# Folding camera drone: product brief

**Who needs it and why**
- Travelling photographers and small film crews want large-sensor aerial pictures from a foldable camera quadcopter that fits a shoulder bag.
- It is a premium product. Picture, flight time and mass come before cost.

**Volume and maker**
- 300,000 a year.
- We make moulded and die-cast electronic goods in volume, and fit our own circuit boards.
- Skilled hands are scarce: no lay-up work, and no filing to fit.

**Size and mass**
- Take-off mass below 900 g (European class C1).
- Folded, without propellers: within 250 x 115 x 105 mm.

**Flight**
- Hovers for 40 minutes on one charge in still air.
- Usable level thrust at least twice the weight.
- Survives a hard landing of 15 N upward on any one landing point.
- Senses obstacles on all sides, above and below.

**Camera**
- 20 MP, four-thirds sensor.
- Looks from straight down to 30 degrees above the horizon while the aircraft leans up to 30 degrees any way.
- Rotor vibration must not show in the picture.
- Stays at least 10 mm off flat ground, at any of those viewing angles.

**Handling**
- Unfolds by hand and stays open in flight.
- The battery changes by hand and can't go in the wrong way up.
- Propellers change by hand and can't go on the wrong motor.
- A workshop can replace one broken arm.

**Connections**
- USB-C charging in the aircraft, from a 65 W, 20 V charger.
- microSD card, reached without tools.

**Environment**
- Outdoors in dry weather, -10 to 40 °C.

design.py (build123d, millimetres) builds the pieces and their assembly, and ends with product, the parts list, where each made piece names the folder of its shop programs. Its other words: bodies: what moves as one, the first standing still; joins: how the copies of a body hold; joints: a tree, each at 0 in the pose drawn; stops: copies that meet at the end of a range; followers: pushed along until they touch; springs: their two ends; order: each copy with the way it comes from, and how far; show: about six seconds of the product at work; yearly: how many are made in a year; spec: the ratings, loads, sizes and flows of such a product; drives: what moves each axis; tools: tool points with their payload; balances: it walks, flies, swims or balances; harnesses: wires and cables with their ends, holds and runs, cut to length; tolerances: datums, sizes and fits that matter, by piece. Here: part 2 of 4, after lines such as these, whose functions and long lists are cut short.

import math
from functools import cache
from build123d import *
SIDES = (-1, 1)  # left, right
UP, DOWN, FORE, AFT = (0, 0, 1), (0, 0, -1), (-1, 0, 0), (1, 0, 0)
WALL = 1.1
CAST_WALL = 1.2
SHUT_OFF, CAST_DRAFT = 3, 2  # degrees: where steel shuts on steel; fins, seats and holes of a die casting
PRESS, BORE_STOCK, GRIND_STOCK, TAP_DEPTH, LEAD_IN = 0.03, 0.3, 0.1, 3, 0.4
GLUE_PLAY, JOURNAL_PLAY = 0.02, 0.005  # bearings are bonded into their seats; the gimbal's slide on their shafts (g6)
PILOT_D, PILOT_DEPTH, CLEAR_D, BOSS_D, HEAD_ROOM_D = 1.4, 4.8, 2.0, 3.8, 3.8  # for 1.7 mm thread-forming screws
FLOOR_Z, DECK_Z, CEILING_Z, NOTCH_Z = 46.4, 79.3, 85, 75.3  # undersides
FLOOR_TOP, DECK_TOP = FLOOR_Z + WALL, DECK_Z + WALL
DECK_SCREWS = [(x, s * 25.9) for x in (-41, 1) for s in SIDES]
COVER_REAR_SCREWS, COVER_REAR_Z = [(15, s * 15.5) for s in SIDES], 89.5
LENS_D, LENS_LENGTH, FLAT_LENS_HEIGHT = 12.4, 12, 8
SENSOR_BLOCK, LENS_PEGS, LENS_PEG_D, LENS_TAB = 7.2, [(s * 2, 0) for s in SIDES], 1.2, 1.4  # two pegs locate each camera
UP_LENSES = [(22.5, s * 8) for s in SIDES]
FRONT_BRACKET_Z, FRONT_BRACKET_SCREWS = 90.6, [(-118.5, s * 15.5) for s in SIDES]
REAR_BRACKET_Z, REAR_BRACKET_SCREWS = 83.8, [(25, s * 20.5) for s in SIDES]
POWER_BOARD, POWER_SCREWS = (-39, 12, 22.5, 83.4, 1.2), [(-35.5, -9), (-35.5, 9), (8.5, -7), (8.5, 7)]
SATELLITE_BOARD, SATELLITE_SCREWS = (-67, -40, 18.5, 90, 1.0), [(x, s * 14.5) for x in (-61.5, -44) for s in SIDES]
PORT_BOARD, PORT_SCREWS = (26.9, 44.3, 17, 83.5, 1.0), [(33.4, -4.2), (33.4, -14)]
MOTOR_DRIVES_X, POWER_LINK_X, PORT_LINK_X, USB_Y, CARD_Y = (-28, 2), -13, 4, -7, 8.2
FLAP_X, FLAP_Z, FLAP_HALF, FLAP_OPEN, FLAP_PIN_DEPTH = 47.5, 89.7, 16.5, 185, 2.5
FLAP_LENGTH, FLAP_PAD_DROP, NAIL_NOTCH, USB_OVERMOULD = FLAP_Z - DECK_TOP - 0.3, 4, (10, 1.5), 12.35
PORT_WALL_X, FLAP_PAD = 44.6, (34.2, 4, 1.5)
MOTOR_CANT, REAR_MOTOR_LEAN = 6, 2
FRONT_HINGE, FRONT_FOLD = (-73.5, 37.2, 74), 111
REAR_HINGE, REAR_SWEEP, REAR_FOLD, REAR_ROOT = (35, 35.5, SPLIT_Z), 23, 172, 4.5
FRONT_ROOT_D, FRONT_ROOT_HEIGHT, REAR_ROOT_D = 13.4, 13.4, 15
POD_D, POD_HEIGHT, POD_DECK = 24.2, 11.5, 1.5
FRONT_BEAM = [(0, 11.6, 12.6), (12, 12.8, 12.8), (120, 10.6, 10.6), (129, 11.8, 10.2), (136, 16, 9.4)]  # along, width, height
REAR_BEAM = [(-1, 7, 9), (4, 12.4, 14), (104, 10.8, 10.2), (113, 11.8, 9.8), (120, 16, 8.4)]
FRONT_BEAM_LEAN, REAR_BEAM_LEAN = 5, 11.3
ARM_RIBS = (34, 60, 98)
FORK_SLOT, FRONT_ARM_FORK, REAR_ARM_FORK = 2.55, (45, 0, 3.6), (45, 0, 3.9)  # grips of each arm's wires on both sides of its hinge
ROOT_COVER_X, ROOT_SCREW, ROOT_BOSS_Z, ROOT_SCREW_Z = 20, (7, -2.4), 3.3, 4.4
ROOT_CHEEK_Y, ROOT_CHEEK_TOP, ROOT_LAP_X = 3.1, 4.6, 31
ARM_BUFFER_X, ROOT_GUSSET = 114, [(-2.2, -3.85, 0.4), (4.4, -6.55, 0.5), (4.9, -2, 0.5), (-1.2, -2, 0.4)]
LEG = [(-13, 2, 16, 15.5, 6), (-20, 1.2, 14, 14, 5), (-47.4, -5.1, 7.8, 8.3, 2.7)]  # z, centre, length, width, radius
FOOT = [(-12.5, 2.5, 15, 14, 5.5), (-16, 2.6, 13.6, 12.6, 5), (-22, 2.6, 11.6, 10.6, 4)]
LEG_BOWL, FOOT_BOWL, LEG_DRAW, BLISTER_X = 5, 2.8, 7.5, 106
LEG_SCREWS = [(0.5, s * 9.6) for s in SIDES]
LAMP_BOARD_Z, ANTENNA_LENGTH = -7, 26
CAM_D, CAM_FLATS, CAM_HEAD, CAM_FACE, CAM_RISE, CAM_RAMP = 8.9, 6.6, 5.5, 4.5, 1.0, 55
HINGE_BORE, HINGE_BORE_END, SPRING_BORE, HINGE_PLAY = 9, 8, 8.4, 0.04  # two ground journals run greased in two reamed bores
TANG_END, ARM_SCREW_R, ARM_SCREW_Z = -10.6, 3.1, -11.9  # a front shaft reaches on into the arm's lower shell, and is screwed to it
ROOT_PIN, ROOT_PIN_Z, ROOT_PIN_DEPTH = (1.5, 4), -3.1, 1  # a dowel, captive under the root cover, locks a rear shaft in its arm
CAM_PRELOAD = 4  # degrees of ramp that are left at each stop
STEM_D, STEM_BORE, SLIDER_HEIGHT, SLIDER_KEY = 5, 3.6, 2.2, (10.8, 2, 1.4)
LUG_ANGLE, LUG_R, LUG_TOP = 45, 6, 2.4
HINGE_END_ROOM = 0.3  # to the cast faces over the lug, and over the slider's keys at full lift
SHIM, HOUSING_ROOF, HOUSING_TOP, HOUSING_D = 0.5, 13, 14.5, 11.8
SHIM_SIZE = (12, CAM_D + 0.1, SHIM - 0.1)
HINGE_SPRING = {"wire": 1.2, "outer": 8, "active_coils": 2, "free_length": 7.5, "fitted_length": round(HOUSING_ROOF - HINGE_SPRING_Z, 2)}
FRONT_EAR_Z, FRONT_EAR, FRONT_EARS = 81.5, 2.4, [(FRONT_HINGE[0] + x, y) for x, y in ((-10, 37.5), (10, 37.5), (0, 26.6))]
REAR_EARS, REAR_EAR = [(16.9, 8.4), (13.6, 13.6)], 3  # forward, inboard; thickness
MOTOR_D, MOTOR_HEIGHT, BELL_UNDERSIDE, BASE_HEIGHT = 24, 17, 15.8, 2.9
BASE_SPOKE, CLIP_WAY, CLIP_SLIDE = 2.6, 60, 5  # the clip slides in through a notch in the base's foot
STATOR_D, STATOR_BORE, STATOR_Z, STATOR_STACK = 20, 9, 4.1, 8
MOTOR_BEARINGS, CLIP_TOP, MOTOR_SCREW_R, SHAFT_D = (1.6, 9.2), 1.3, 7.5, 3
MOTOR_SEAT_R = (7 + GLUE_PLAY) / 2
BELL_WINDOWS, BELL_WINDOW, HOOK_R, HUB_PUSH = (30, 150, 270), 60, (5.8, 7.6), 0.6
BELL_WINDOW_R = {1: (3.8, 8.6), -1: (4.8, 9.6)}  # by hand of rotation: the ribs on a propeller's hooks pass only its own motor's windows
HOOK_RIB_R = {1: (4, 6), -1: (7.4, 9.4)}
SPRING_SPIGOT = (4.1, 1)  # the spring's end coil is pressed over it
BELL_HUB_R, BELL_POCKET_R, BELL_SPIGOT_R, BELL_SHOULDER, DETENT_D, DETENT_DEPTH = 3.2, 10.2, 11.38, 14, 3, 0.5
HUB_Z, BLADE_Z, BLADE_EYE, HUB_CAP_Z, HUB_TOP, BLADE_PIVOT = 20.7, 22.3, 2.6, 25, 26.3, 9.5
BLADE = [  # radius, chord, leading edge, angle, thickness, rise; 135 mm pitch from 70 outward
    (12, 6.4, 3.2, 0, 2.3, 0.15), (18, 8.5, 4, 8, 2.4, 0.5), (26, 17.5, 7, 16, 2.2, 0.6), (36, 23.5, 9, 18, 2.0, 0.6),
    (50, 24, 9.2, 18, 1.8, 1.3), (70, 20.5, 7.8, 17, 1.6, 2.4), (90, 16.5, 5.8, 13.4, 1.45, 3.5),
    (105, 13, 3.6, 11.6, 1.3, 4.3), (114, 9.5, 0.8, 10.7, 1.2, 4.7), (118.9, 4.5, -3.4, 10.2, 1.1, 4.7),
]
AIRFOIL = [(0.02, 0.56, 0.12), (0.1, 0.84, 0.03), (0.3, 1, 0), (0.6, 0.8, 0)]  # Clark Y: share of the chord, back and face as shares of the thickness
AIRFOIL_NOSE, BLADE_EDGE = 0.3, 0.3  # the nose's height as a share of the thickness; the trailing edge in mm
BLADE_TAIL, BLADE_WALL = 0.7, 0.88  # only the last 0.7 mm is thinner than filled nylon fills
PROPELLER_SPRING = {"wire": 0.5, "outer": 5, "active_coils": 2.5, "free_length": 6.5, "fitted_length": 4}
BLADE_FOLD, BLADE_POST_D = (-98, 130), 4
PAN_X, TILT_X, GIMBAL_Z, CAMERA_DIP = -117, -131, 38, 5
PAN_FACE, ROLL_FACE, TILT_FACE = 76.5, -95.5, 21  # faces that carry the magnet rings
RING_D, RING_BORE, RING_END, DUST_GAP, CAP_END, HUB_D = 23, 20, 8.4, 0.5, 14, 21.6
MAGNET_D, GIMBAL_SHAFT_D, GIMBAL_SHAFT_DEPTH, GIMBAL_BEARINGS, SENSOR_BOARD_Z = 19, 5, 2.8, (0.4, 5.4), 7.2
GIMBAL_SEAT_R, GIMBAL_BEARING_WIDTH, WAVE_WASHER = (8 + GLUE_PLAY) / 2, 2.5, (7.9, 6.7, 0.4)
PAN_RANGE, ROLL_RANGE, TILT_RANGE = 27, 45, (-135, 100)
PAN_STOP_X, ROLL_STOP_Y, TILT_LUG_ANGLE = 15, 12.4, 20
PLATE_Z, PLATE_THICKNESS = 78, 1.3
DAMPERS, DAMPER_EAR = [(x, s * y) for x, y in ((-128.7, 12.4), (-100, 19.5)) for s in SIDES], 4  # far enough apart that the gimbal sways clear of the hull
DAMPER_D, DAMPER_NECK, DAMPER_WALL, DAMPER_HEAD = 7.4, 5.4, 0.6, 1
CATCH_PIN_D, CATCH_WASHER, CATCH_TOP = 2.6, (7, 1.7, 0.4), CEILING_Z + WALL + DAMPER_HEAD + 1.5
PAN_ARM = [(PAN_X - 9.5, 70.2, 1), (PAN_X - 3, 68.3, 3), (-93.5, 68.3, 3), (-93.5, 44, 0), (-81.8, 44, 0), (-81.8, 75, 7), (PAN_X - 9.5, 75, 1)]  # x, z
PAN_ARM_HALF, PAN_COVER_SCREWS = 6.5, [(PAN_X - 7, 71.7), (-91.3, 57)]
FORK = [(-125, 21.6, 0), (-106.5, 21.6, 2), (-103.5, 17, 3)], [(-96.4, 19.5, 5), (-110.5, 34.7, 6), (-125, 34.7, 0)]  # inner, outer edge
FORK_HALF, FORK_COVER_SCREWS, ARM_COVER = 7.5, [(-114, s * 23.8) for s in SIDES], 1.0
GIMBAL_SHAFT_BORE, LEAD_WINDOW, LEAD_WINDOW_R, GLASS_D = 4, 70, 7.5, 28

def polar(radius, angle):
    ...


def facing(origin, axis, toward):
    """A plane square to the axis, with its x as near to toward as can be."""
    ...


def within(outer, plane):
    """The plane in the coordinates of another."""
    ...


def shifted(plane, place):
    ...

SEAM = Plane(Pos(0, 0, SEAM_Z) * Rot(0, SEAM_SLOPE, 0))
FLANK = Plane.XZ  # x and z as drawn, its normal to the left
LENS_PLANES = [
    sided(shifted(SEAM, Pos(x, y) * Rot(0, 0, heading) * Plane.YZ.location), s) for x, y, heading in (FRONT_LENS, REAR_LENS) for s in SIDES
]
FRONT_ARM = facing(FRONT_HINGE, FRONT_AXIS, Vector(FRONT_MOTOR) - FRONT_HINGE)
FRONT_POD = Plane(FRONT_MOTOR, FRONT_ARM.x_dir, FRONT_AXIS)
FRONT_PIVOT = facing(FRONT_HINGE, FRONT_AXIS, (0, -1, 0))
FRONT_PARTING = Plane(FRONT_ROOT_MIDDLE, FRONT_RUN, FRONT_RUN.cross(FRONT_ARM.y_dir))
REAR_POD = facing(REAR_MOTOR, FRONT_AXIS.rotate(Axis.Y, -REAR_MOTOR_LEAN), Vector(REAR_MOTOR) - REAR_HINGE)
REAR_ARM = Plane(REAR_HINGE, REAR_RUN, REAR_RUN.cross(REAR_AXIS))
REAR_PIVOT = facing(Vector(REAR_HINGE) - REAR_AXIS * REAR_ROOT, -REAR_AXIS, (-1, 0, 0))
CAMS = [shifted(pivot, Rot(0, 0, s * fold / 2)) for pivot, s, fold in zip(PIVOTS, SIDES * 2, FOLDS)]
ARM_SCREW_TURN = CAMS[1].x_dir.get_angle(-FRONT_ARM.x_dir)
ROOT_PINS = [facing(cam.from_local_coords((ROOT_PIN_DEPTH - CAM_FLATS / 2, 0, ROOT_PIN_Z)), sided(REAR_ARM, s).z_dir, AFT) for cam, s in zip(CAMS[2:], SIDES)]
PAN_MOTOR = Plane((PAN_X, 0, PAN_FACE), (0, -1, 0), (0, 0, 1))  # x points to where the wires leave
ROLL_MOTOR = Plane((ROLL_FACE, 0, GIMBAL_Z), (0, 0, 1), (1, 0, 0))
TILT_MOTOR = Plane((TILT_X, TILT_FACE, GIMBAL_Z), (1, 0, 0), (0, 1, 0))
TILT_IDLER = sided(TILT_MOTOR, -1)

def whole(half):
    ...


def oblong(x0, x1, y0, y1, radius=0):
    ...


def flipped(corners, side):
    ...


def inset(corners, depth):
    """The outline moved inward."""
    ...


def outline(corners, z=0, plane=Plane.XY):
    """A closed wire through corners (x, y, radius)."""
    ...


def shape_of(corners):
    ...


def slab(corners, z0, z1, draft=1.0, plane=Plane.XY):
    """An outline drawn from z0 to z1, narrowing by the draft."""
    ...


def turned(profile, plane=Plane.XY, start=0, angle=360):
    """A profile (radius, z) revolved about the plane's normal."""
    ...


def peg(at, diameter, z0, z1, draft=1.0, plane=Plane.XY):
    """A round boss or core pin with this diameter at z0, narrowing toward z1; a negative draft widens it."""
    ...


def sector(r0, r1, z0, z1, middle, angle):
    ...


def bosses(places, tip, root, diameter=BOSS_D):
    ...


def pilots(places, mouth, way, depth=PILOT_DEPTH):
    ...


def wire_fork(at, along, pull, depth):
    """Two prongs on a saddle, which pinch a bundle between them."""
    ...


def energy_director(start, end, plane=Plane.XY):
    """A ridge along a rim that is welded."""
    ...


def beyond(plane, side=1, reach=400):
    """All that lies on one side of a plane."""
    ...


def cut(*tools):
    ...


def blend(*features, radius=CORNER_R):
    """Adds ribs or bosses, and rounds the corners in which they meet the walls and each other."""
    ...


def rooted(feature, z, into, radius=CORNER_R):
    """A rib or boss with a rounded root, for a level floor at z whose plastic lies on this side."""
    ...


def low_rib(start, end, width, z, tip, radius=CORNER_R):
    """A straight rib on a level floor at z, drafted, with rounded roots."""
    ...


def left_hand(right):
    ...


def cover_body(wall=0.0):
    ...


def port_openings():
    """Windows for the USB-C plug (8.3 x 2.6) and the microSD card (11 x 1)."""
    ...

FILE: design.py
def make_board_deck():
    """The roof of the battery tunnel, with the frame of the ports."""
    standing = [
        (POWER_SCREWS, POWER_BOARD[3]),
        (SATELLITE_SCREWS, SATELLITE_BOARD[3] - 1),
        (PORT_SCREWS, PORT_BOARD[3]),
        (REAR_BRACKET_SCREWS, REAR_BRACKET_Z),
        (COVER_REAR_SCREWS, COVER_REAR_Z),
    ]
    with BuildPart() as deck:
        with BuildSketch(Plane.XY.offset(DECK_Z)) as plate:
            add(shape_of(oblong(-68, 51.9, -23.4, 23.4, 0.3)))
            for s in SIDES:  # room for the rear cameras
                add(shape_of(flipped([(39.5, 19.6, 1), (43.5, 19.6, 1), (47.5, 24, 0), (35, 24, 0)], s)), mode=Mode.SUBTRACT)
            for x, _ in DECK_SCREWS[::2]:
                with Locations((x, 0)):
                    RectangleRounded(6, 55.8, 1)
            with Locations(DECK_SCREWS):
                Circle(CLEAR_D / 2, mode=Mode.SUBTRACT)
            with Locations((-12, 0)):
                RectangleRounded(36, 28, 3, mode=Mode.SUBTRACT)
        extrude(amount=WALL)
        blend(*(boss for places, tip in standing for boss in bosses(places, tip, DECK_Z + 0.5)))
        add([low_rib((-61, s * 15.3), (15, s * 15.3), 0.9, DECK_TOP, DECK_TOP + 1) for s in SIDES])
        blend(slab(oblong(42.3, 43.3, 0, 15), PORT_BOARD[3], DECK_Z + 0.5, -1))  # rest under the card socket
        x, y = PORT_WALL_X + 0.15, FLAP_HALF + 0.3
        half = [(x, 19.15, 0), (49.3, 19.15, 0), (51.7, 21.25, 0), (51.7, 19.9, 0), (48.9, y, 0), (x + 0.9, y, 0)]
        add(rooted(slab(whole(half), 93, DECK_Z + 0.5, -0.6), DECK_TOP, -1) & (cover_body() + beyond(SEAM, -1)) & Solid.extrude(plate.sketch.face(), (0, 0, 20)))
        add([slab(flipped(oblong(50.6, 51.6, 20.5, 23.25), s), 82.7, DECK_Z + 0.5, -0.6) for s in SIDES])
        cut(*port_openings(), *(hole for places, tip in standing for hole in pilots(places, tip, -1)))
        cut(*(peg((FLAP_X, FLAP_Z), 1.15, s * FLAP_HALF, s * 21, 0, FLANK) for s in SIDES))
    return deck.part


def flap_pin_holes():
    return [peg((0, 0), 1.04, s * (FLAP_HALF - FLAP_PIN_DEPTH), s * 60, 0, FLANK) for s in SIDES]


def make_port_flap():
    """Hangs from its hinge line, with a nail notch in the lower edge; the knuckle is cut away for a USB-C plug's overmould."""
    with BuildPart() as flap:
        with BuildSketch(Plane.XZ):
            Circle(1.4)
            Polygon((0, 0), (0, -FLAP_LENGTH), (2.2, -FLAP_LENGTH), (2.2, 2.4 - FLAP_LENGTH), (1.4, 3 - FLAP_LENGTH), (1.4, 0), align=None)
        extrude(amount=FLAP_HALF, both=True)
        with BuildSketch(Plane.YZ):  # rests against the port frame
            with Locations([(s * 11, 2 - FLAP_LENGTH) for s in SIDES]):
                SlotOverall(8, 1)
        extrude(amount=-1.7)
        with BuildSketch(Plane.YZ):
            with Locations((0, -FLAP_LENGTH)):
                RectangleRounded(NAIL_NOTCH[0], 2 * NAIL_NOTCH[1], 0.8)
            with Locations((USB_Y, 1.4)):
                RectangleRounded(USB_OVERMOULD + 0.4, 3, 0.6)
        extrude(amount=3, both=True, mode=Mode.SUBTRACT)
        cut(*flap_pin_holes())
    return flap.part


def make_flap_pad():
    """Its ends are squeezed between the port frame's cheeks, and keep the flap shut."""
    return block(*FLAP_PAD, 1.5)


def vision_bracket(half, z, screws, planes, tab_from, seats):
    """A stiff beam that keeps two corner cameras in line; the holes for their pegs are drilled in one jig."""
    with BuildPart() as bracket:
        with BuildSketch(Plane.XY.offset(z)):
            add(shape_of(whole(half)))
            with Locations(screws):
                Circle(CLEAR_D / 2, mode=Mode.SUBTRACT)
        extrude(amount=CAST_WALL)
        for plane in planes:
            back = plane.offset(-LENS_LENGTH)
            add(slab(oblong(-LENS_TAB - 0.2, 1, -3.8, 3.8), z + CAST_WALL, tab_from, 1.5, facing((back.origin.X, back.origin.Y, 0), UP, back.z_dir)))
            cut(slab(oblong(-6, 6, -8, 8), 0, 8, 0, back))
        for seat in seats:
            cut(*(peg(at, LENS_PEG_D, 1, -2, 0, seat) for at in LENS_PEGS))
    return bracket.part


def camera_seats(front):
    corners = [plane.offset(-LENS_LENGTH) for plane in (LENS_PLANES[:2] if front else LENS_PLANES[2:])]
    return corners if front else [*corners, *(Plane((*at, REAR_BRACKET_Z + CAST_WALL)) for at in UP_LENSES)]


def make_front_vision_bracket(machined=True):
    half = [(-125.5, 18, 1), (-128, 22, 0), (-123, 27, 0), (-115.5, 17.5, 2), (-115.5, 13, 2), (-120.5, 9, 2)]
    return vision_bracket(half, FRONT_BRACKET_Z, FRONT_BRACKET_SCREWS, LENS_PLANES[:2], FRONT_BRACKET_Z - 5, camera_seats(True) if machined else [])


def make_rear_vision_bracket(machined=True):
    half = [(18.4, 17, 1), (22, 23.2, 2), (31.5, 23.2, 1), (35.5, 26.5, 0), (41, 21, 0), (38.5, 18, 1), (26.6, 18, 1)]
    return vision_bracket(half, REAR_BRACKET_Z, REAR_BRACKET_SCREWS, LENS_PLANES[2:], REAR_BRACKET_Z - 3, camera_seats(False) if machined else [])


# Arms: two ultrasonically welded shells each, changed whole with their motor. Upper shells are built round the motor's axis.


def beam(rows, lean, side, wall, plane):
    """The upper or lower half of an arm's beam; it runs 1 mm past the parting."""
    slope, wires = math.tan(math.radians(lean)), []
    for x, width, height in rows:
        foot, top = width / 2 - wall + slope, height / 2 - wall
        crown, radius = foot - (top + 1) * slope, min(3.2, width / 4) - wall
        corners = [(-foot, -side, 0), (foot, -side, 0), (crown, side * top, radius), (-crown, side * top, radius)]
        wires.append(outline(corners, x, shifted(plane, Plane.YZ.location)))
    return Solid.make_loft(wires, ruled=True)


def half_of(body, side, wall, parting):
    return body - beyond(parting.offset(-side * wall / 2), -side)


def pod_body(wall=0.0):
    return peg((0, 0), POD_D - 2 * wall, -POD_DECK * wall / WALL, -POD_HEIGHT - wall, -0.9)


def pod_bulkhead():
    return peg((0, 0), POD_D + 0.5, 2, -POD_HEIGHT, 0.7)


def pod_clearance(plane=Plane.XY):
    return peg((0, 0), POD_D + 0.02, 1, -POD_HEIGHT - 3, -0.9, plane)


def pod_details():
    """Motor seat, lamp boss and leg bosses."""
    add([*bosses(LEG_SCREWS, -POD_HEIGHT, -1), *bosses([(0, 0)], LAMP_BOARD_Z, -1)])
    cut(*pilots(LEG_SCREWS, -POD_HEIGHT, 1), *pilots([(0, 0)], LAMP_BOARD_Z, 1))
    cut(peg((0, 0), POD_D + 0.4, 0, 4, -20), peg((0, 0), SHAFT_D + 0.8, -0.7, 0.1, -3))
    cut(*(peg(polar(MOTOR_SCREW_R, turn), 2.3, 1, -POD_DECK - 0.1, 0) for turn in (0, 120, 240)))
    cut(slab(oblong(-10, -5, -2.8, 2.8, 1.5), 1, -POD_DECK - 0.1, 0), slab(oblong(-14, -9, -3.4, 3.4), -3, -POD_HEIGHT - 1, -1))


def locating_ribs(rows, lean, plane, weld_from):
    """Ribs of a lower shell that stand up inside the upper one, and the ridges of the weld."""
    (x0, w0, _), (x1, w1, _) = rows[1:3]

    def half_width(x):
        return (w0 + (w1 - w0) * (x - x0) / (x1 - x0)) / 2

    skin = beam(rows, lean, -1, WALL / 2, plane)
    ribs = [energy_director(*((x, s * (half_width(x) - WALL / 2)) for x in (weld_from, x1)), plane) for s in SIDES]
    for x in ARM_RIBS:
        inside = half_width(x) - WALL
        foot = Plane(plane.from_local_coords((x, 0, -0.2)))
        for s in SIDES:
            ribs.append(slab(flipped(oblong(-0.5, 0.5, inside - 1.4, 9), s), 0, -9, -0.6, foot) & skin)
            ribs.append(slab(flipped(oblong(-0.5, 0.5, inside - 1.4, inside - 0.3), s), 0, 1.4, 0.6, foot))
    return ribs


def cam_socket(plane, play=-PRESS):
    """The keyed seat of a hinge shaft's head, with its flats across x."""
    r, flat = (CAM_D + play) / 2, (CAM_FLATS + play) / 2
    head = turned([(0, 1), (r + LEAD_IN, 1), (r + LEAD_IN, 0), (r, -LEAD_IN), (r, -CAM_HEAD - 0.1), (0, -CAM_HEAD - 0.1)], plane)
    return head & slab(oblong(-flat, flat, -6, 6), 2, -8, 0, plane)


@cache
def front_arm_body(side, wall=0.0):
    root, parting = within(FRONT_POD, FRONT_ARM).offset(-FRONT_ROOT_HEIGHT / 2), within(FRONT_POD, FRONT_PARTING)
    r, end = FRONT_ROOT_D / 2 - wall, FRONT_ROOT_HEIGHT / 2 - wall
    barrel = turned([(0, -2 * side), (r + 0.05, -2 * side), (r - 0.15, side * (end - 0.4)), (r - 0.55, side * end), (0, side * end)], root)
    return half_of(barrel + beam(FRONT_BEAM, FRONT_BEAM_LEAN, side, wall, parting), side, wall, parting)


def root_cheeks(side):
    """Thicker side walls, where the beam's moment passes into the barrel."""
    cheek, parting = [(3, 3.9, 0), (10, 3.9, 0), (25, 5.5, 0), (25, 8, 0), (-1.5, 8, 0)], within(FRONT_POD, FRONT_PARTING)
    return [slab(flipped(cheek, s), 0, side * 8, -5, parting) & front_arm_body(side, WALL / 2) for s in SIDES]


@cache
def make_front_arm_right():
    root, parting = within(FRONT_POD, FRONT_ARM), within(FRONT_POD, FRONT_PARTING)
    with BuildPart() as arm:
        add([front_arm_body(1), pod_body()])
        cut(front_arm_body(1, WALL) - pod_bulkhead(), pod_body(WALL))
        add([peg((0, 0), FRONT_ROOT_D - 1.2, -0.5, -CAM_HEAD, 1, root), *root_cheeks(1)])
        add(wire_fork(parting.from_local_coords(FRONT_ARM_FORK), parting.x_dir, DOWN, 4) & front_arm_body(1, WALL / 2))
        add(slab(oblong(ARM_BUFFER_X - 3, ARM_BUFFER_X + 3, -6.5, -3.6, 1), 0, 3, 14, parting) - front_arm_body(1, WALL / 2))  # buffer toward the hull
        cut(cam_socket(within(FRONT_POD, shifted(CAMS[1], Rot(0, 0, 90)))))
        pod_details()
    return arm.part


def make_front_arm_left():
    return left_hand(make_front_arm_right())


def arm_screw_recess(more=0.0):
    return peg((-ARM_SCREW_R, 0), HEAD_ROOM_D - 0.3 + more, ARM_SCREW_Z + more, -FRONT_ROOT_HEIGHT - 1, -1, within(FRONT_POD, FRONT_ARM))


def make_front_arm_shell():
    root, parting = within(FRONT_POD, FRONT_ARM), within(FRONT_POD, FRONT_PARTING)
    with BuildPart() as shell:
        add(front_arm_body(-1))
        cut(front_arm_body(-1, WALL), pod_clearance())
        add([*locating_ribs(FRONT_BEAM, FRONT_BEAM_LEAN, parting, FRONT_BEAM[1][0]), *root_cheeks(-1)])
        # a cradle takes the thrust of the hinge shaft's tang, and a boss its screw
        floor, top, r = 0.6 - FRONT_ROOT_HEIGHT, -FRONT_ROOT_HEIGHT / 2, FRONT_ROOT_D / 2 - 0.8
        add(turned([(CAM_D / 2 - 0.02, floor), (r, floor), (r, top), (CAM_D / 2 + 0.04, top)], root, 110, 140))
        add(peg((-ARM_SCREW_R, 0), HEAD_ROOM_D + 1.6, TANG_END, floor, -1, root))
        cut(arm_screw_recess(), peg((-ARM_SCREW_R, 0), 1.8, TANG_END + 0.1, floor, 0, root))
    return shell.part


@cache
def rear_arm_body(side, wall=0.0):
    """In the arm's own plane, which holds the beam and the hinge's axis."""
    pivot, r = within(REAR_ARM, REAR_PIVOT), REAR_ROOT_D / 2 - wall
    section = [(0, 1, 0), (r, 1, 0), (r, wall - 11.4, 5.5 - wall), (0, wall - 11.4, 0)]
    knuckle = Solid.revolve(Face(outline(section, 0, shifted(pivot, Rot(0, 0, -side * 90) * Plane.XZ.location))), 360, Axis(pivot.origin, pivot.z_dir))
    body = knuckle + beam(REAR_BEAM, REAR_BEAM_LEAN, side, wall, Plane.XY) - beyond(pivot.offset(-wall))
    return half_of(body, side, wall, Plane.XY)


def root_seam():
    return Plane((ROOT_COVER_X, 0, 0), z_dir=(1, 1, 0))


def rear_root():
    """A closed eye for the hinge shaft, and two cheeks that carry the beam's moment under the cover's seam."""
    pivot = within(REAR_ARM, REAR_PIVOT)
    across, below, above = facing(pivot.origin, UP, pivot.z_dir), rear_arm_body(-1, WALL / 2), rear_arm_body(1, WALL + 0.08)
    add([slab(oblong(-CAM_HEAD, -0.8, -9, 9), 0, -9, -0.6, across) & below, slab(oblong(-CAM_HEAD, -WALL - 0.1, -9, 9), 0, 9, 0.6, across) & above])
    for s, start in zip(SIDES, (6, 12)):
        foot = [(start - 7, 5.4, 0), (start, ROOT_CHEEK_Y, 0), (ROOT_LAP_X, ROOT_CHEEK_Y, 0), (ROOT_LAP_X + 12, 5.2, 0), (ROOT_LAP_X + 12, 8, 0), (start - 7, 8, 0)]
        add(slab(flipped(foot, s), 0, -9, -0.6) & below)
        add(slab(flipped(oblong(start, ROOT_LAP_X, ROOT_CHEEK_Y, 8), s), 0, ROOT_CHEEK_TOP, 0.6) & above)
    add([peg(ROOT_SCREW, BOSS_D + 0.4, 0, -9, -0.6) & below, peg(ROOT_SCREW, BOSS_D + 0.4, 0, ROOT_BOSS_Z, 0.6) & above])
    cut(peg(ROOT_SCREW, HEAD_ROOM_D + 1.7, ROOT_BOSS_Z, 9, -1), *pilots([ROOT_SCREW], ROOT_BOSS_Z, -1, 6.6))
    cut(cam_socket(within(REAR_ARM, CAMS[3])), peg((0, 0), ROOT_PIN[0] - PRESS / 2, 0, 6, 0, within(REAR_ARM, ROOT_PINS[1])))


def rear_upper_beam(wall=0.0):
    trimmed = half_of(beam(REAR_BEAM, REAR_BEAM_LEAN, 1, wall, Plane.XY), 1, wall, Plane.XY) - beyond(root_seam().offset(0.05 - 3 * wall), -1)
    return trimmed.moved(within(REAR_POD, REAR_ARM).location)


@cache
def make_rear_arm_right():
    parting = within(REAR_POD, REAR_ARM)
    with BuildPart() as arm:
        add([rear_upper_beam(), pod_body()])
        cut(rear_upper_beam(WALL) - pod_bulkhead(), pod_body(WALL))
        add(wire_fork(parting.from_local_coords(REAR_ARM_FORK), parting.x_dir, DOWN, 4) & rear_upper_beam(WALL / 2))
        pod_details()
    return arm.part


def make_rear_arm_left():
    return left_hand(make_rear_arm_right())


@cache
def make_rear_arm_shell_right():
    with BuildPart() as shell:
        add(rear_arm_body(-1))
        add(slab(oblong(BLISTER_X - 3, BLISTER_X + 3, -1.2, 1.2, 1.1), -7.4, -4.4, -25))
        cut(rear_arm_body(-1, WALL), pod_clearance(within(REAR_ARM, REAR_POD)))
        add(locating_ribs(REAR_BEAM, REAR_BEAM_LEAN, Plane.XY, ROOT_COVER_X + 7))
        rear_root()
    return shell.part


def make_rear_arm_shell_left():
    return left_hand(make_rear_arm_shell_right())


@cache
def make_root_cover_right():
    with BuildPart() as cover:
        add([rear_arm_body(1), slab(ROOT_GUSSET, 0, REAR_ROOT_D / 2 - 0.2, 2)])
        cut(rear_arm_body(1, WALL), beyond(root_seam().offset(-0.05)))
        add(peg(ROOT_SCREW, HEAD_ROOM_D + 1.5, ROOT_BOSS_Z, 9, -0.6) & rear_arm_body(1, WALL / 2))
        cut(cam_socket(within(REAR_ARM, CAMS[3]), 0.2))
        cut(peg(ROOT_SCREW, HEAD_ROOM_D - 0.3, ROOT_SCREW_Z, 9, -1), peg(ROOT_SCREW, CLEAR_D, ROOT_BOSS_Z - 0.1, 6, -0.6))
    return cover.part


def make_root_cover_left():
    return left_hand(make_root_cover_right())


@cache
def leg_body(long, wall=0.0):
    """The bowl that closes a motor pod, with the front arm's leg or the rear arm's foot."""
    rows, depth = (LEG, LEG_BOWL) if long else (FOOT, FOOT_BOWL)
    r, bottom = POD_D / 2 + 0.18 - wall, wall - POD_HEIGHT - depth
    section = [(0, wall - POD_HEIGHT, 0), (r, wall - POD_HEIGHT, 0), (r - depth / 4, bottom, depth * 0.75 - wall), (0, bottom, 0)]
    bowl = Solid.revolve(Face(outline(section, 0, Plane.YZ)), 360, Axis.Z)
    wires = []
    for z, x, length, width, radius in rows:
        half = [(x - length / 2, width / 2, radius), (x + length / 2, width * 0.42, radius)]
        wires.append(outline(inset(whole(half), wall), z + wall))
    return bowl + Solid.make_loft(wires, ruled=True)


def lamp_plane(long):
    """The back of a lamp's lens."""
    return Plane((Pos(6.8, 0, -16.6) * Rot(0, LEG_DRAW, 0) if long else Pos(7.6, 0, -16.6)) * Plane.YZ.location)


def lamp_opening(long, play=0.0):
    return slab(inset(oblong(-2.8, 2.8, -3.5, 3.7, 1.6), play), -1.2, 40, -1, lamp_plane(long))


def landing_gear(long):
    draft = -1 - (LEG_DRAW if long else 0)
    with BuildPart() as leg:
        add(leg_body(long))
        cut(leg_body(long, WALL))
        for at in LEG_SCREWS:
            add(peg(at, HEAD_ROOM_D + 1.6, -POD_HEIGHT, -POD_HEIGHT - LEG_BOWL, draft) & leg_body(long, WALL / 2))
            cut(peg(at, HEAD_ROOM_D - 0.3, -POD_HEIGHT - WALL, -POD_HEIGHT - LEG_BOWL, draft), peg(at, CLEAR_D, -POD_HEIGHT, -14, draft))
        cut(lamp_opening(long))
    return leg.part


def make_front_leg():
    return landing_gear(True)


def make_rear_foot():
    return landing_gear(False)


def lamp_lens(long):
    with BuildPart() as lens:
        add(leg_body(long) & lamp_opening(long, 0.04))
        split(bisect_by=lamp_plane(long))
    return lens.part


def make_front_lamp_lens():
    return lamp_lens(True)


def make_rear_lamp_lens():
    return lamp_lens(False)


# Hinge cartridges: a spring presses a notched slider onto the ridge of a hollow shaft


def cam_ridge(z, turn=0):
    foot = 0.3 + (CAM_RISE + 0.1) / math.tan(math.radians(CAM_RAMP))
    corners = [(-foot, z - 0.1, 0), (foot, z - 0.1, 0), (0.3, z + CAM_RISE, 0), (-0.3, z + CAM_RISE, 0)]
    return slab(corners, -7, 7, 0, Plane(Rot(0, 0, turn) * Plane.YZ.location))


def hinge_shaft(end, flats, staked, stock):
    """Ridge, journal and lug are hardened; the stem stays soft, to be flared."""
    rim_z, rim_d, rim_height, stem, r = HOUSING_TOP + SHIM, 6.2, 0.5, STEM_D - HINGE_PLAY, CAM_D / 2
    with BuildPart() as shaft:
        add(turned([(0, end), (r - LEAD_IN, end), (r, end + LEAD_IN), (r, LUG_TOP), (0, LUG_TOP)]))
        add(peg((0, 0), HINGE_BORE - HINGE_PLAY + 2 * stock, LUG_TOP, CAM_FACE, 0))
        add([cam_ridge(CAM_FACE) & peg((0, 0), CAM_D, 0, CAM_FACE + 2, 0), peg((0, 0), stem + 2 * GRIND_STOCK, 0, CAM_FACE + CAM_RISE, 0)])
        add(sector(4, LUG_R, SHIM + 0.1, LUG_TOP, 0, LUG_ANGLE))
        with BuildSketch():  # flats that key it to the arm
            with PolarLocations(CAM_FLATS / 2 + 1, 2, flats):
                Rectangle(2, CAM_D)
        extrude(amount=end, mode=Mode.SUBTRACT)
        if staked:
            add([peg((0, 0), stem, 0, rim_z, 0), peg((0, 0), rim_d, rim_z, rim_z + rim_height, 0)])
        else:
            add(peg((0, 0), stem + 2 * stock, 0, rim_z + rim_height * (rim_d**2 - STEM_BORE**2) / (stem**2 - STEM_BORE**2), 0))
        cut(peg((0, 0), STEM_BORE, end, rim_z + 3, 0))
    return shaft.part


def wire_mouth(start=0, angle=360):
    return turned([(0, -CAM_HEAD), (STEM_BORE / 2 + 0.7, -CAM_HEAD), (STEM_BORE / 2, 1.5 - CAM_HEAD), (0, 1.5 - CAM_HEAD)], start=start, angle=angle)


def tang_holes():
    """One for a left arm's screw, one for a right arm's."""
    return [polar(ARM_SCREW_R, s * ARM_SCREW_TURN) for s in SIDES]


def make_front_hinge_shaft(staked=True, machined=True):
    with BuildPart() as shaft:
        add(hinge_shaft(TANG_END, 90, staked, 0 if machined else GRIND_STOCK))
        cut(slab(oblong(-6, 0, -6, 6), -CAM_HEAD, TANG_END - 1, -0.6), wire_mouth(90, 180))  # the wires leave beside the tang
        if machined:
            cut(*(peg(at, d, TANG_END, TANG_END + depth, 0) for at in tang_holes() for d, depth in ((1.6, TAP_DEPTH + 0.4), (1.25, TAP_DEPTH + 1.4))))
    return shaft.part


def root_pin_hole():
    return peg((0, ROOT_PIN_Z), ROOT_PIN[0] + 0.15, ROOT_PIN_DEPTH + 0.05 - CAM_FLATS / 2, -40, 0, Plane.YZ)


def make_rear_hinge_shaft(staked=True, machined=True):
    with BuildPart() as shaft:
        add(hinge_shaft(-CAM_HEAD, 0, staked, 0 if machined else GRIND_STOCK))
        cut(wire_mouth(), root_pin_hole())
    return shaft.part


def hinge_slider(fold, keys):
    with BuildPart() as slider:
        with BuildSketch():
            Circle(CAM_D / 2)
        extrude(amount=SLIDER_HEIGHT)
        with BuildSketch():
            Rectangle(*SLIDER_KEY[:2], rotation=keys)
        extrude(amount=SLIDER_KEY[2])
        Hole(STEM_D / 2 + 0.15)
        for s in SIDES:
            cut(cam_ridge(0, s * (fold / 2 + CAM_PRELOAD)))
    return slider.part


def make_front_hinge_cam():
    return hinge_slider(FRONT_FOLD, 90)


def make_rear_hinge_cam():
    return hinge_slider(REAR_FOLD, 0)


def housing_room(fold, keys):
    """The cored bores, the keyways, and the arc whose ends stop the shaft's lug."""
    length, width = SLIDER_KEY[0] / 2 + 0.15, SLIDER_KEY[1] / 2 + 0.05
    keyway = slab(oblong(-length, length, -width, width), CAM_FACE + CAM_RISE + SLIDER_KEY[2] + HINGE_END_ROOM, 0, -0.6, Plane(Rot(0, 0, keys)))
    bores = peg((0, 0), SPRING_BORE, HOUSING_ROOF, 0, -0.6) + peg((0, 0), STEM_D - 2 * BORE_STOCK, HOUSING_TOP, 0, -1)
    return bores + keyway + sector(3, LUG_R + 0.2, 0, LUG_TOP + HINGE_END_ROOM, 0, fold + LUG_ANGLE)


def reamed_bores():
    """The large journal bears above the stop's arc, on a full ring."""
    r, drill = HINGE_BORE / 2, HINGE_BORE / 2 - 0.1
    return turned([(0, 0), (r, 0), (r, HINGE_BORE_END), (drill, HINGE_BORE_END), (drill, HINGE_BORE_END + 0.5), (STEM_D / 2, HINGE_BORE_END + 1.6), (STEM_D / 2, 16), (0, 16)])


def housing_chamfer():
    return turned([(4, HOUSING_TOP + 1), (8, HOUSING_TOP - 3), (8, HOUSING_TOP + 1)])


def front_ear_plane():
    return within(FRONT_PIVOT, Plane.XY.offset(FRONT_EAR_Z))

def make_front_hinge_housing(machined=True):
    ears, waist, stop_arc = front_ear_plane(), 8.7, FRONT_FOLD + LUG_ANGLE + 24
    (x0, y), (x1, _), (x, inner) = FRONT_EARS
    flange = [(x0 - 2.2, y + 2.2, 2), (x0 - 2.2, y - 2.2, 2), (x - 2.2, inner - 2.2, 2), (x + 2.2, inner - 2.2, 2), (x1 + 2.2, y - 2.2, 2), (x1 + 2.2, y + 2.2, 2)]
    with BuildPart() as housing:
        add([peg((0, 0), HOUSING_D - 0.1, waist, end, 0.8) for end in (SHIM, HOUSING_TOP)])
        stop_wall = turned([(3, SHIM), (LUG_R + 1.25, SHIM), (LUG_R + 1.38, waist + 2), (3, waist + 2)], start=-stop_arc / 2, angle=stop_arc)
        add(stop_wall + slab(oblong(-2.4, 2.4, -6.9, 6.9, 0.5), waist + 2, SHIM, 0.6) - beyond(ears.offset(FRONT_EAR / 2)))
        add([slab(flange, FRONT_EAR / 2, face, MOTOR_CANT + 1, ears) for face in (0, FRONT_EAR)])
        cut(*(peg(at, CLEAR_D, FRONT_EAR / 2, face, -MOTOR_CANT - 1, ears) for at in FRONT_EARS for face in (0, FRONT_EAR)))
        cut(housing_room(FRONT_FOLD, 90), housing_chamfer())
        if machined:
            cut(reamed_bores())
    return housing.part


def make_rear_hinge_housing(machined=True):
    """Its collar shows between the hull and the arm."""
    r = REAR_ROOT_D / 2
    with BuildPart() as housing:
        add(turned([(0, SHIM), (r, SHIM), (r - 0.1, 8), (HOUSING_D / 2, 8), (HOUSING_D / 2 - 0.1, HOUSING_TOP), (0, HOUSING_TOP)]))
        ear = [(5, 6.2, 0), (19.2, 6.2, 2), (19.2, 10, 2), (14.8, 16, 2), (11, 16, 2), (5, 12.5, 0)]
        add([slab(ear, 0, s * REAR_EAR / 2, 1.5, Plane.XZ) for s in SIDES])
        cut(*(peg(at, CLEAR_D, 0, s * REAR_EAR / 2, -2, Plane.XZ) for at in REAR_EARS for s in SIDES))
        cut(housing_room(REAR_FOLD, 0), housing_chamfer())
        if machined:
            cut(reamed_bores())
    return housing.part


def tube(outer, bore, length):
    with BuildPart() as ring:
        with BuildSketch():
            Circle(outer / 2)
            Circle(bore / 2, mode=Mode.SUBTRACT)
        extrude(amount=length)
    return ring.part


def coil(spring):
    return tube(spring["outer"], spring["outer"] - 2 * spring["wire"], spring["fitted_length"])


def make_hinge_spring():
    return coil(HINGE_SPRING)


def make_hinge_shim():
    return tube(*SHIM_SIZE)


def make_hinge_washer():
    return tube(8, STEM_D, SHIM)


# Rotor motors and propellers


def clip_notch():
    return slab(oblong(0, CLIP_SLIDE + 3.4, -3.15, 3.15), CLIP_TOP + 0.1, -1, -2, Plane(Rot(0, 0, CLIP_WAY)))


def make_motor_base(machined=True):
    low, high = MOTOR_BEARINGS
    r, stock = MOTOR_D / 2, 0 if machined else BORE_STOCK
    seat, spigot, end = MOTOR_SEAT_R - stock, STATOR_BORE / 2 + stock, high + 3
    with BuildPart() as base:
        with BuildSketch(Plane.XZ):
            Polygon(
                (seat, 0), (r, 0), (r - 0.1, BASE_HEIGHT), (r - 1.2, BASE_HEIGHT), (r - 1.4, CAST_WALL), (5.5, CAST_WALL), (5.3, STATOR_Z),
                (spigot + stock / 2, STATOR_Z), (spigot, end), (seat, end), (seat - stock / 3, high), (2.9, high), (2.8, low + 3), (seat - stock / 3, low + 3),
                align=None,
            )
        revolve(axis=Axis.Z)
        add([slab(oblong(4.8, r - 0.8, -2.1, 2.1), 1, BASE_SPOKE, 2, Plane(Rot(0, 0, turn))) for turn in (0, 120, 240)])
        cut(*(sector(5.7, r - 1.8, -1, 3, turn, 56) for turn in (60, 180, 300)), clip_notch())
        if machined:
            with PolarLocations(MOTOR_SCREW_R, 3):
                Hole(1)
    return base.part


def wound_stator(outer, bore, z, stack, teeth, overhang):
    """Laminations with a coil on each tooth."""
    yoke, shoe = bore / 2 + 0.9, outer / 2 - 0.6
    width = 2 * (yoke + 0.3) * math.tan(math.pi / teeth) - 0.25
    with BuildPart() as stator:
        with BuildSketch(Plane.XY.offset(z)):
            Circle(outer / 2)
            Circle(shoe, mode=Mode.SUBTRACT)
            with PolarLocations(shoe, teeth, 180 / teeth):
                Rectangle(2, 1, mode=Mode.SUBTRACT)
            with PolarLocations((yoke + shoe) / 2, teeth):
                Rectangle(shoe - yoke + 0.4, 1.3)
            Circle(yoke)
            Circle(bore / 2 + 0.02, mode=Mode.SUBTRACT)
        extrude(amount=stack)
        winding = oblong(-width / 2, width / 2, z - overhang, z + stack + overhang, 1.1)
        add([slab(winding, yoke + 0.3, shoe - 0.3, 0, Plane(Rot(0, 0, k * 360 / teeth) * Plane.YZ.location)) for k in range(teeth)])
    return stator.part


def magnet_ring(outer, bore, z0, z1, magnet_z, magnet_height, poles):
    """A steel yoke lined with separate magnets."""
    with BuildPart() as ring:
        add(sector(outer / 2 - 0.6, outer / 2, z0, z1, 180, 360))
        add([sector(bore / 2, outer / 2 - 0.5, magnet_z, magnet_z + magnet_height, (k + 0.5) * 360 / poles, 290 / poles) for k in range(poles)])
    return ring.part


def make_motor_stator():
    return wound_stator(STATOR_D, STATOR_BORE, STATOR_Z, STATOR_STACK, 12, 1.1)


def make_motor_rotor():
    return magnet_ring(MOTOR_D, STATOR_D + 0.5, BASE_HEIGHT + 0.4, BELL_SHOULDER, STATOR_Z, STATOR_STACK, 14)


def bell_window(hand):
    """A window on the x axis, with the cutter's radius in its corners."""
    with BuildSketch() as window:
        with BuildLine():
            arcs = [CenterArc((0, 0), r, -BELL_WINDOW / 2, BELL_WINDOW) for r in BELL_WINDOW_R[hand]]
            for end in (0, 1):
                Line(arcs[0] @ end, arcs[1] @ end)
        make_face()
        fillet(window.vertices(), 1.1)
    return window.face()


def bell_detents(hand):
    """Where the hooks come to rest."""
    return [polar(sum(HOOK_R) / 2, turn - hand * (BELL_WINDOW / 2 + 21)) for turn in BELL_WINDOWS]


def bell_profile():
    """Radius and height, from the land on the bearing round the outside to the top."""
    r, seat = MOTOR_D / 2, MOTOR_BEARINGS[1] + 3
    under = [(2.15, seat), (2.15, seat + 0.6), (BELL_SPIGOT_R - 0.3, seat + 0.6), (BELL_SPIGOT_R, seat + 0.9), (BELL_SPIGOT_R, BELL_SHOULDER), (r, BELL_SHOULDER)]
    spigot, tip = SPRING_SPIGOT[0] / 2, MOTOR_HEIGHT + SPRING_SPIGOT[1]
    return under, [(r, MOTOR_HEIGHT - 1.3), (r - 1.3, MOTOR_HEIGHT), (spigot, MOTOR_HEIGHT), (spigot, tip - 0.3), (spigot - 0.15, tip)]


def motor_bell(hand):
    """The cap of the rotor; the propeller's hooks pass its three windows."""
    under, top = bell_profile()
    with BuildPart() as bell:
        with BuildSketch(Plane.XZ):
            Polygon((SHAFT_D / 2, under[0][1]), *under, *top, (SHAFT_D / 2 + 0.15, top[-1][1]), (SHAFT_D / 2, top[-1][1] - 0.15), align=None)
        revolve(axis=Axis.Z)
        with BuildSketch(Plane.XY.offset(BELL_UNDERSIDE)):
            Circle(BELL_POCKET_R)
            Circle(BELL_HUB_R, mode=Mode.SUBTRACT)
        extrude(amount=-4, mode=Mode.SUBTRACT)
        with BuildSketch(Plane.XY.offset(BELL_UNDERSIDE)):
            with Locations(bell_detents(hand)):
                Circle(DETENT_D / 2)
        extrude(amount=DETENT_DEPTH, mode=Mode.SUBTRACT)
        with BuildSketch(Plane.XY.offset(BELL_UNDERSIDE)):
            for turn in BELL_WINDOWS:
                add(bell_window(hand), rotation=turn)
        extrude(amount=2, mode=Mode.SUBTRACT)
    return bell.part


def make_motor_bell_ccw():
    return motor_bell(1)


def make_motor_bell_cw():
    return motor_bell(-1)


def make_motor_shaft():
    r, groove, seat = SHAFT_D / 2, CLIP_TOP, (SHAFT_D + PRESS) / 2
    with BuildPart() as shaft:
        with BuildSketch(Plane.XZ):
            Polygon(
                (0, -0.4), (r, -0.4), (r, groove - 0.65), (1.15, groove - 0.65), (1.15, groove), (r, groove), (r, MOTOR_BEARINGS[1] + 3.2),
                (seat, MOTOR_BEARINGS[1] + 3.5), (seat, HUB_TOP - 0.7), (r - 0.4, HUB_TOP - 0.3), (0, HUB_TOP - 0.3),
                align=None,
            )
        revolve(axis=Axis.Z)
    return shaft.part


def hook_windows():
    """Openings over the hooks' toes, through which tapered blades of the mould form them."""
    (r0, r1), tip = HOOK_R, BELL_UNDERSIDE + DETENT_DEPTH - 0.05
    flare = (HUB_Z - tip) * math.tan(math.radians(SHUT_OFF))
    side = [(0, BELL_UNDERSIDE), (0, tip), (flare, HUB_Z), (flare, HUB_TOP)]
    blade = turned([*((r1 + out, z) for out, z in side), *((r0 - out, z) for out, z in side[::-1])], start=-20, angle=40)
    blade -= [beyond(Plane(Pos(0, 0, tip) * Rot(0, 0, s * 12) * Rot(-s * (90 + SHUT_OFF), 0, 0))) for s in SIDES]
    return [Rot(0, 0, turn - BELL_WINDOW / 2 - 12) * blade for turn in BELL_WINDOWS]


def propeller_hub(rib):
    """Pushed down and twisted: the drive torque holds each hook against the end of its window."""
    with BuildPart() as hub:
        with BuildSketch(Plane.XY.offset(HUB_Z)):
            Circle(9.5)
            SlotCenterToCenter(2 * BLADE_PIVOT, 7.4)
        extrude(amount=BLADE_Z - 0.1 - HUB_Z)
        for s in SIDES:  # the rivets clamp through these posts, and leave the blades free
            add(peg((s * BLADE_PIVOT, 0), BLADE_POST_D, HUB_Z + 1, HUB_CAP_Z, 0.5))
            cut(peg((s * BLADE_PIVOT, 0), 2, HUB_Z, HUB_CAP_Z, 0))
        cut(*hook_windows())
        add([peg((0, 0), 8.4, HUB_Z, MOTOR_HEIGHT + HUB_PUSH), peg((0, 0), 6.4, HUB_Z, HUB_CAP_Z)])
        for turn in BELL_WINDOWS:
            end = turn - BELL_WINDOW / 2
            add(sector(*HOOK_R, BELL_UNDERSIDE - 1.3, HUB_Z, end + 14, 28) - hook_windows())
            add(sector(*rib, BELL_UNDERSIDE - 1.3, HUB_Z, end + 18, math.degrees(1.1 / rib[0])))
            add(sector(*HOOK_R, BELL_UNDERSIDE - 1.3, BELL_UNDERSIDE, end - 12, 24))
            add(sector(*HOOK_R, BELL_UNDERSIDE, BELL_UNDERSIDE + DETENT_DEPTH - 0.05, end - 19.5, 9))
        cut(peg((0, 0), 5.4, MOTOR_HEIGHT, HUB_Z + 0.3), peg((0, 0), SHAFT_D + 0.2, HUB_Z, HUB_TOP, 0))
    return hub.part


def make_propeller_hub_ccw():
    return propeller_hub(HOOK_RIB_R[1])


def make_propeller_hub_cw():
    return left_hand(propeller_hub(HOOK_RIB_R[-1]))


def make_hub_cap():
    with BuildPart() as cap:
        with BuildSketch(Plane.XY.offset(HUB_CAP_Z)):
            SlotCenterToCenter(2 * BLADE_PIVOT, 7.4)
        extrude(amount=HUB_TOP - HUB_CAP_Z)
        chamfer(cap.edges().group_by(Axis.Z)[-1], 0.4)
        with Locations((0, 0, HUB_TOP)):
            Hole(SHAFT_D / 2 + 0.15)
            with GridLocations(2 * BLADE_PIVOT, 0, 2, 1):
                Hole(1)
    return cap.part


def make_propeller_spring():
    return coil(PROPELLER_SPRING)


def blade_point(row, along, above):
    """A point of a blade's section: along the chord from the leading edge (0 to 1), and above the flat face."""
    radius, chord, lead, angle, _, rise = row
    y, z = polar(chord, angle)
    return Vector(radius - BLADE_PIVOT, lead - along * y, rise + (0.45 - along) * z + above)


@cache
def make_propeller_blade_ccw():
    sections = []
    for row in BLADE:
        nose, stations = blade_point(row, 0, AIRFOIL_NOSE * row[4]), [0, *(math.sqrt(along) for along, _, _ in AIRFOIL), 1]
        back = [nose, *(blade_point(row, along, share * row[4]) for along, share, _ in AIRFOIL), blade_point(row, 1 - BLADE_TAIL / row[1], BLADE_WALL)]
        face = [nose, *(blade_point(row, along, share * row[4]) for along, _, share in AIRFOIL), blade_point(row, 1, 0)]
        tail = Wire.make_polygon([back[-1], blade_point(row, 1, BLADE_EDGE), face[-1]], close=False)
        sections.append(Wire([*(Edge.make_spline(side, parameters=stations) for side in (back, face)), *tail.edges()]))
    with BuildPart() as blade:
        with BuildSketch():
            Circle(4.4)
        extrude(amount=BLADE_EYE)
        add(Solid.make_loft(sections))
        Hole(BLADE_POST_D / 2 + 0.08)
    return blade.part


def make_propeller_blade_cw():
    return left_hand(make_propeller_blade_ccw())


# Gimbal. Each motor's stator sits on a base in one link's ring; its magnets and shaft sit in the next link.


def motor_ring(plane):
    return turned([(0, DUST_GAP), (RING_BORE / 2 - 0.5, DUST_GAP), (RING_D / 2, DUST_GAP + 0.3), (RING_D / 2, RING_END), (0, RING_END)], plane)


def ring_room(plane, stock=0.0):
    """The reamed bore of a ring, and the room of the cap behind it."""
    bore, cap = RING_BORE / 2 - stock, RING_D / 2 + 0.1
    return turned([(0, -0.2), (bore - stock * 0.6, -0.2), (bore, RING_END), (cap, RING_END), (cap + 0.15, CAP_END + 1), (0, CAP_END + 1)], plane)


def rotor_hub(plane):
    return turned([(0, 0), (HUB_D / 2, 0), (HUB_D / 2, 0.4 - GIMBAL_SHAFT_DEPTH), (3, -GIMBAL_SHAFT_DEPTH), (0, -GIMBAL_SHAFT_DEPTH)], plane)


def shaft_core(plane):
    return peg((0, 0), GIMBAL_SHAFT_D - 2 * BORE_STOCK, 1, -GIMBAL_SHAFT_DEPTH / 2, 3, plane)


def rotor_seat(plane, machined):
    """A groove for the magnet ring, a land for the bearing's inner ring, and the shaft's hole."""
    cut(turned([(MAGNET_D / 2 - 1.8, 0.1), (MAGNET_D / 2 - 1.5, -1), (MAGNET_D / 2 + 0.03, -1), (MAGNET_D / 2 + 0.03, 0.1)], plane))
    add(turned([(0, -0.5), (3.8, -0.5), (3.8, 0), (3.05, GIMBAL_BEARINGS[0]), (0, GIMBAL_BEARINGS[0])], plane))
    cut(peg((0, 0), GIMBAL_SHAFT_D, 2, -GIMBAL_SHAFT_DEPTH - 0.3, 0, plane) if machined else shaft_core(plane))


def make_gimbal_plate(machined=True):
    (front_x, front_y), (rear_x, rear_y) = DAMPERS[1::2]
    ear = DAMPER_EAR
    half = [(front_x - ear, front_y + ear, ear), (front_x + ear, front_y + ear, 4), (rear_x - 2, rear_y + ear, 4), (rear_x + ear, rear_y + ear, ear)]
    with BuildPart() as plate:
        with BuildSketch(Plane.XY.offset(PLATE_Z)):
            add(shape_of(whole(half)))
            with Locations(DAMPERS):
                Circle(DAMPER_NECK / 2, mode=Mode.SUBTRACT)
        extrude(amount=PLATE_THICKNESS)
        add(peg((0, 0), RING_D + 0.3, DUST_GAP, RING_END, 1.5, PAN_MOTOR))
        post = Vector(PAN_STOP_X, PAN_ARM_HALF + 1.4).rotate(Axis.Z, PAN_RANGE)  # stops of the pan arm
        add([peg((PAN_X + post.X, s * post.Y), 2.6, PLATE_Z - 5, PLATE_Z + 0.5, -2) for s in SIDES])
        cut(ring_room(PAN_MOTOR, 0 if machined else BORE_STOCK))
    return plate.part


def damper_section(neck, belly, low, high):
    """A barrel between two necks, as a half section."""
    z0, z1 = PLATE_THICKNESS + 0.6, CEILING_Z - PLATE_Z - 0.6
    with BuildSketch() as section:
        with BuildLine():
            Polyline((neck, z0), (neck, low), (0, low), (0, high), (neck, high), (neck, z1))
            ThreePointArc((neck, z1), (belly, (z0 + z1) / 2), (neck, z0))
        make_face()
    return section.face()


def damper_room(reach=3):
    return damper_section(DAMPER_NECK / 2 - DAMPER_WALL - 0.1, DAMPER_D / 2 - DAMPER_WALL, -reach, CEILING_Z - PLATE_Z + reach)


def make_gimbal_damper():
    """A hollow ball of 35 Shore A silicone."""
    neck, r, top = DAMPER_NECK / 2, DAMPER_D / 2, CEILING_Z - PLATE_Z
    with BuildPart() as damper:
        with BuildSketch(Plane.XZ):
            add(damper_section(neck, r, -DAMPER_HEAD, top + WALL + DAMPER_HEAD))
            for z, height, radius in ((-DAMPER_HEAD, DAMPER_HEAD, r), (PLATE_THICKNESS, 0.55, neck + 0.5), (top - 0.55, 0.55, neck + 0.5), (top + WALL, DAMPER_HEAD, r)):
                add(shape_of(oblong(0, radius, z, z + height)))
            add(damper_room(), mode=Mode.SUBTRACT)
        revolve(axis=Axis.Z)
    return damper.part


def make_catch_pin(machined=True):
    """Plugs a damper's lower neck and stands free in the upper one; its washer can't pass the eye, so the gimbal can't drop."""
    flange, plug, r, top = CATCH_WASHER[0] / 2, DAMPER_NECK / 2 - DAMPER_WALL - 0.1, CATCH_PIN_D / 2, CATCH_TOP - PLATE_Z
    with BuildPart() as pin:
        with BuildSketch(Plane.XZ):
            Polygon(
                (0, -DAMPER_HEAD - 1), (flange, -DAMPER_HEAD - 1), (flange, -DAMPER_HEAD), (plug + 0.1, -DAMPER_HEAD), (plug + 0.04, PLATE_THICKNESS),
                (r + 0.15, PLATE_THICKNESS + 0.8), (r, top), (0, top),
                align=None,
            )
        revolve(axis=Axis.Z)
        if machined:
            cut(*(peg((0, 0), d, top, top - depth, 0) for d, depth in ((1.6, TAP_DEPTH + 0.4), (1.25, TAP_DEPTH + 1.4))))
    return pin.part


def make_catch_washer():
    return tube(*CATCH_WASHER)


def fork_outline():
    inner, outer = FORK
    return [*inner, *flipped(inner, -1)[::-1], *flipped(outer, -1)[::-1], *outer]


def wire_channel(corners, half, plane, rounds):
    """It stops short of the round parts, so that the die draws out of it."""
    boxes = [part.moved(plane.location.inverse()).bounding_box() for part in rounds]
    dams = [slab(oblong(box.min.X, box.max.X, box.min.Y, box.max.Y), half + 1, -half, -0.6, plane) for box in boxes]
    return slab(inset(corners, CAST_WALL), half, CAST_WALL - half, 0.6, plane) - dams


def channel_bar(corners, half, screws, plane, rounds, machined):
    """A gimbal arm's bar, open on one side for the wires, with the bosses of its cover."""
    top = half - ARM_COVER
    add([slab(corners, 0, top, 0.6, plane), slab(corners, 0, -half, 0.6, plane)])
    cut(wire_channel(corners, half, plane, rounds))
    add([peg(at, 3.4, top, 0.5 - half, -1, plane) for at in screws])
    if machined:
        cut(*(peg(at, d, top, top - depth, 0, plane) for at in screws for d, depth in ((1.6, TAP_DEPTH), (1.25, TAP_DEPTH + 1))))


def make_pan_arm(machined=True):
    with BuildPart() as arm:
        rounds = [rotor_hub(PAN_MOTOR), motor_ring(ROLL_MOTOR)]
        channel_bar(PAN_ARM, PAN_ARM_HALF, PAN_COVER_SCREWS, FLANK, [*rounds, peg(PAN_COVER_SCREWS[0], 5, 0, 1, 0, FLANK)], machined)
        add(rounds)
        cut(ring_room(ROLL_MOTOR, 0 if machined else BORE_STOCK))
        rotor_seat(PAN_MOTOR, machined)
    return arm.part


def make_roll_fork(machined=True):
    with BuildPart() as fork:
        rounds = [rotor_hub(ROLL_MOTOR), motor_ring(TILT_MOTOR), motor_ring(TILT_IDLER)]
        channel_bar(fork_outline(), FORK_HALF, FORK_COVER_SCREWS, Plane.XY.offset(GIMBAL_Z), rounds, machined)
        add(rounds)
        across, up = polar(1, ROLL_RANGE)  # two lugs meet the pan arm at the ends of the roll
        lug, lug_top = oblong(ROLL_FACE - 1.5, ROLL_FACE + 3.7, ROLL_STOP_Y, ROLL_STOP_Y + 1.8), (ROLL_STOP_Y * across - PAN_ARM_HALF) / up
        add([slab(flipped(lug, s), GIMBAL_Z, GIMBAL_Z + lug_top, 0.6) for s in SIDES])
        cut(*(ring_room(plane, 0 if machined else BORE_STOCK) for plane in (TILT_MOTOR, TILT_IDLER)))
        rotor_seat(ROLL_MOTOR, machined)
    return fork.part


def arm_cover(corners, half, screws, plane, hub, rings):
    with BuildPart() as cover:
        with BuildSketch(plane.offset(half - ARM_COVER)):
            add(shape_of(inset(corners, 0.1)))
            with Locations(screws):
                Circle(0.9, mode=Mode.SUBTRACT)
        extrude(amount=ARM_COVER)
        reliefs = [peg((0, 0), HUB_D + 0.3, 1, -GIMBAL_SHAFT_DEPTH - 0.1, 0, hub), *(peg((0, 0), RING_D + 0.3, 0, CAP_END + 1, 0, ring) for ring in rings)]
        for relief in reliefs:  # square-edged, as wide as the round parts are under the cover
            footprint = (relief & beyond(plane.offset(half - ARM_COVER))).bounding_box()
            cut(Solid.make_box(*footprint.size, Plane(footprint.min)))
    return cover.part


def make_pan_arm_cover():
    return arm_cover(PAN_ARM, PAN_ARM_HALF, PAN_COVER_SCREWS, FLANK, PAN_MOTOR, [ROLL_MOTOR])


def make_fork_cover():
    return arm_cover(fork_outline(), FORK_HALF, FORK_COVER_SCREWS, Plane.XY.offset(GIMBAL_Z), ROLL_MOTOR, [TILT_MOTOR, TILT_IDLER])


def cap_notch():
    return slab(oblong(7, 14, -4.5, 4.5), RING_END - 1, CAP_END - WALL, 3)


def make_gimbal_cap():
    with BuildPart() as cap:
        add(peg((0, 0), RING_D, RING_END, CAP_END))
        fillet(cap.edges().group_by(Axis.Z)[-1], 1)
        cut(peg((0, 0), RING_BORE + 1.06, RING_END, RING_END + 0.7), peg((0, 0), RING_D - 2.4, RING_END, CAP_END - WALL), cap_notch())
    return cap.part


def gimbal_base_profile():
    """Radius and height, from the bearing tube's end round the outside and back through the bore."""
    low, high = GIMBAL_BEARINGS
    seat, lip, end = RING_BORE / 2 - GLUE_PLAY, RING_BORE / 2 + 0.5, RING_END + 0.6
    outside = [(5, low), (5, 4.5), (5.3, 4.5), (5.3, SENSOR_BOARD_Z), (seat - 0.3, SENSOR_BOARD_Z), (seat, SENSOR_BOARD_Z + 0.3), (seat, RING_END), (lip, RING_END), (lip, end)]
    floor = high - WAVE_WASHER[2]
    return outside, [(GIMBAL_SEAT_R, end), (GIMBAL_SEAT_R, floor), (3.45, floor), (3.5, low + 2.5), (GIMBAL_SEAT_R, low + 2.5), (GIMBAL_SEAT_R, low)]


def make_gimbal_motor_base():
    outside, bore = gimbal_base_profile()
    with BuildPart() as base:
        with BuildSketch(Plane.XZ):
            Polygon(*outside, *bore, align=None)
        revolve(axis=Axis.Z)
        with BuildSketch(Plane.XY.offset(SENSOR_BOARD_Z)):  # window over the board's wire pads
            SlotArc(Edge.make_three_point_arc(*(polar(LEAD_WINDOW_R, k * LEAD_WINDOW / 2) for k in (-1, 0, 1))), 3)
        extrude(amount=3, mode=Mode.SUBTRACT)
    return base.part


def gimbal_shaft_profile():
    """Radius and height, from the tip to the top of the head."""
    spigot, journal = (GIMBAL_SHAFT_D - GLUE_PLAY) / 2, (GIMBAL_SHAFT_D - JOURNAL_PLAY) / 2
    tip, step, head = -GIMBAL_SHAFT_DEPTH, GIMBAL_BEARINGS[0], GIMBAL_BEARINGS[1] + GIMBAL_BEARING_WIDTH
    return [(spigot - 0.2, tip), (spigot, tip + 0.3), (spigot, step), (journal, step + 0.3), (journal, head), (3, head), (3, head + 0.6)]


def make_gimbal_shaft():
    """Slides in with retaining compound until its head stops on the inner rings and their spacer; a wave washer gives the preload."""
    outside = gimbal_shaft_profile()
    with BuildPart() as shaft:
        with BuildSketch(Plane.XZ):
            Polygon(*outside, *((GIMBAL_SHAFT_BORE / 2, outside[end][1]) for end in (-1, 0)), align=None)
        revolve(axis=Axis.Z)
    return shaft.part


def make_bearing_spacer():
    return tube(6, GIMBAL_SHAFT_D + 0.05, GIMBAL_BEARING_WIDTH)


def make_wave_washer():
    """Drawn flat, at its working height."""
    return tube(*WAVE_WASHER)
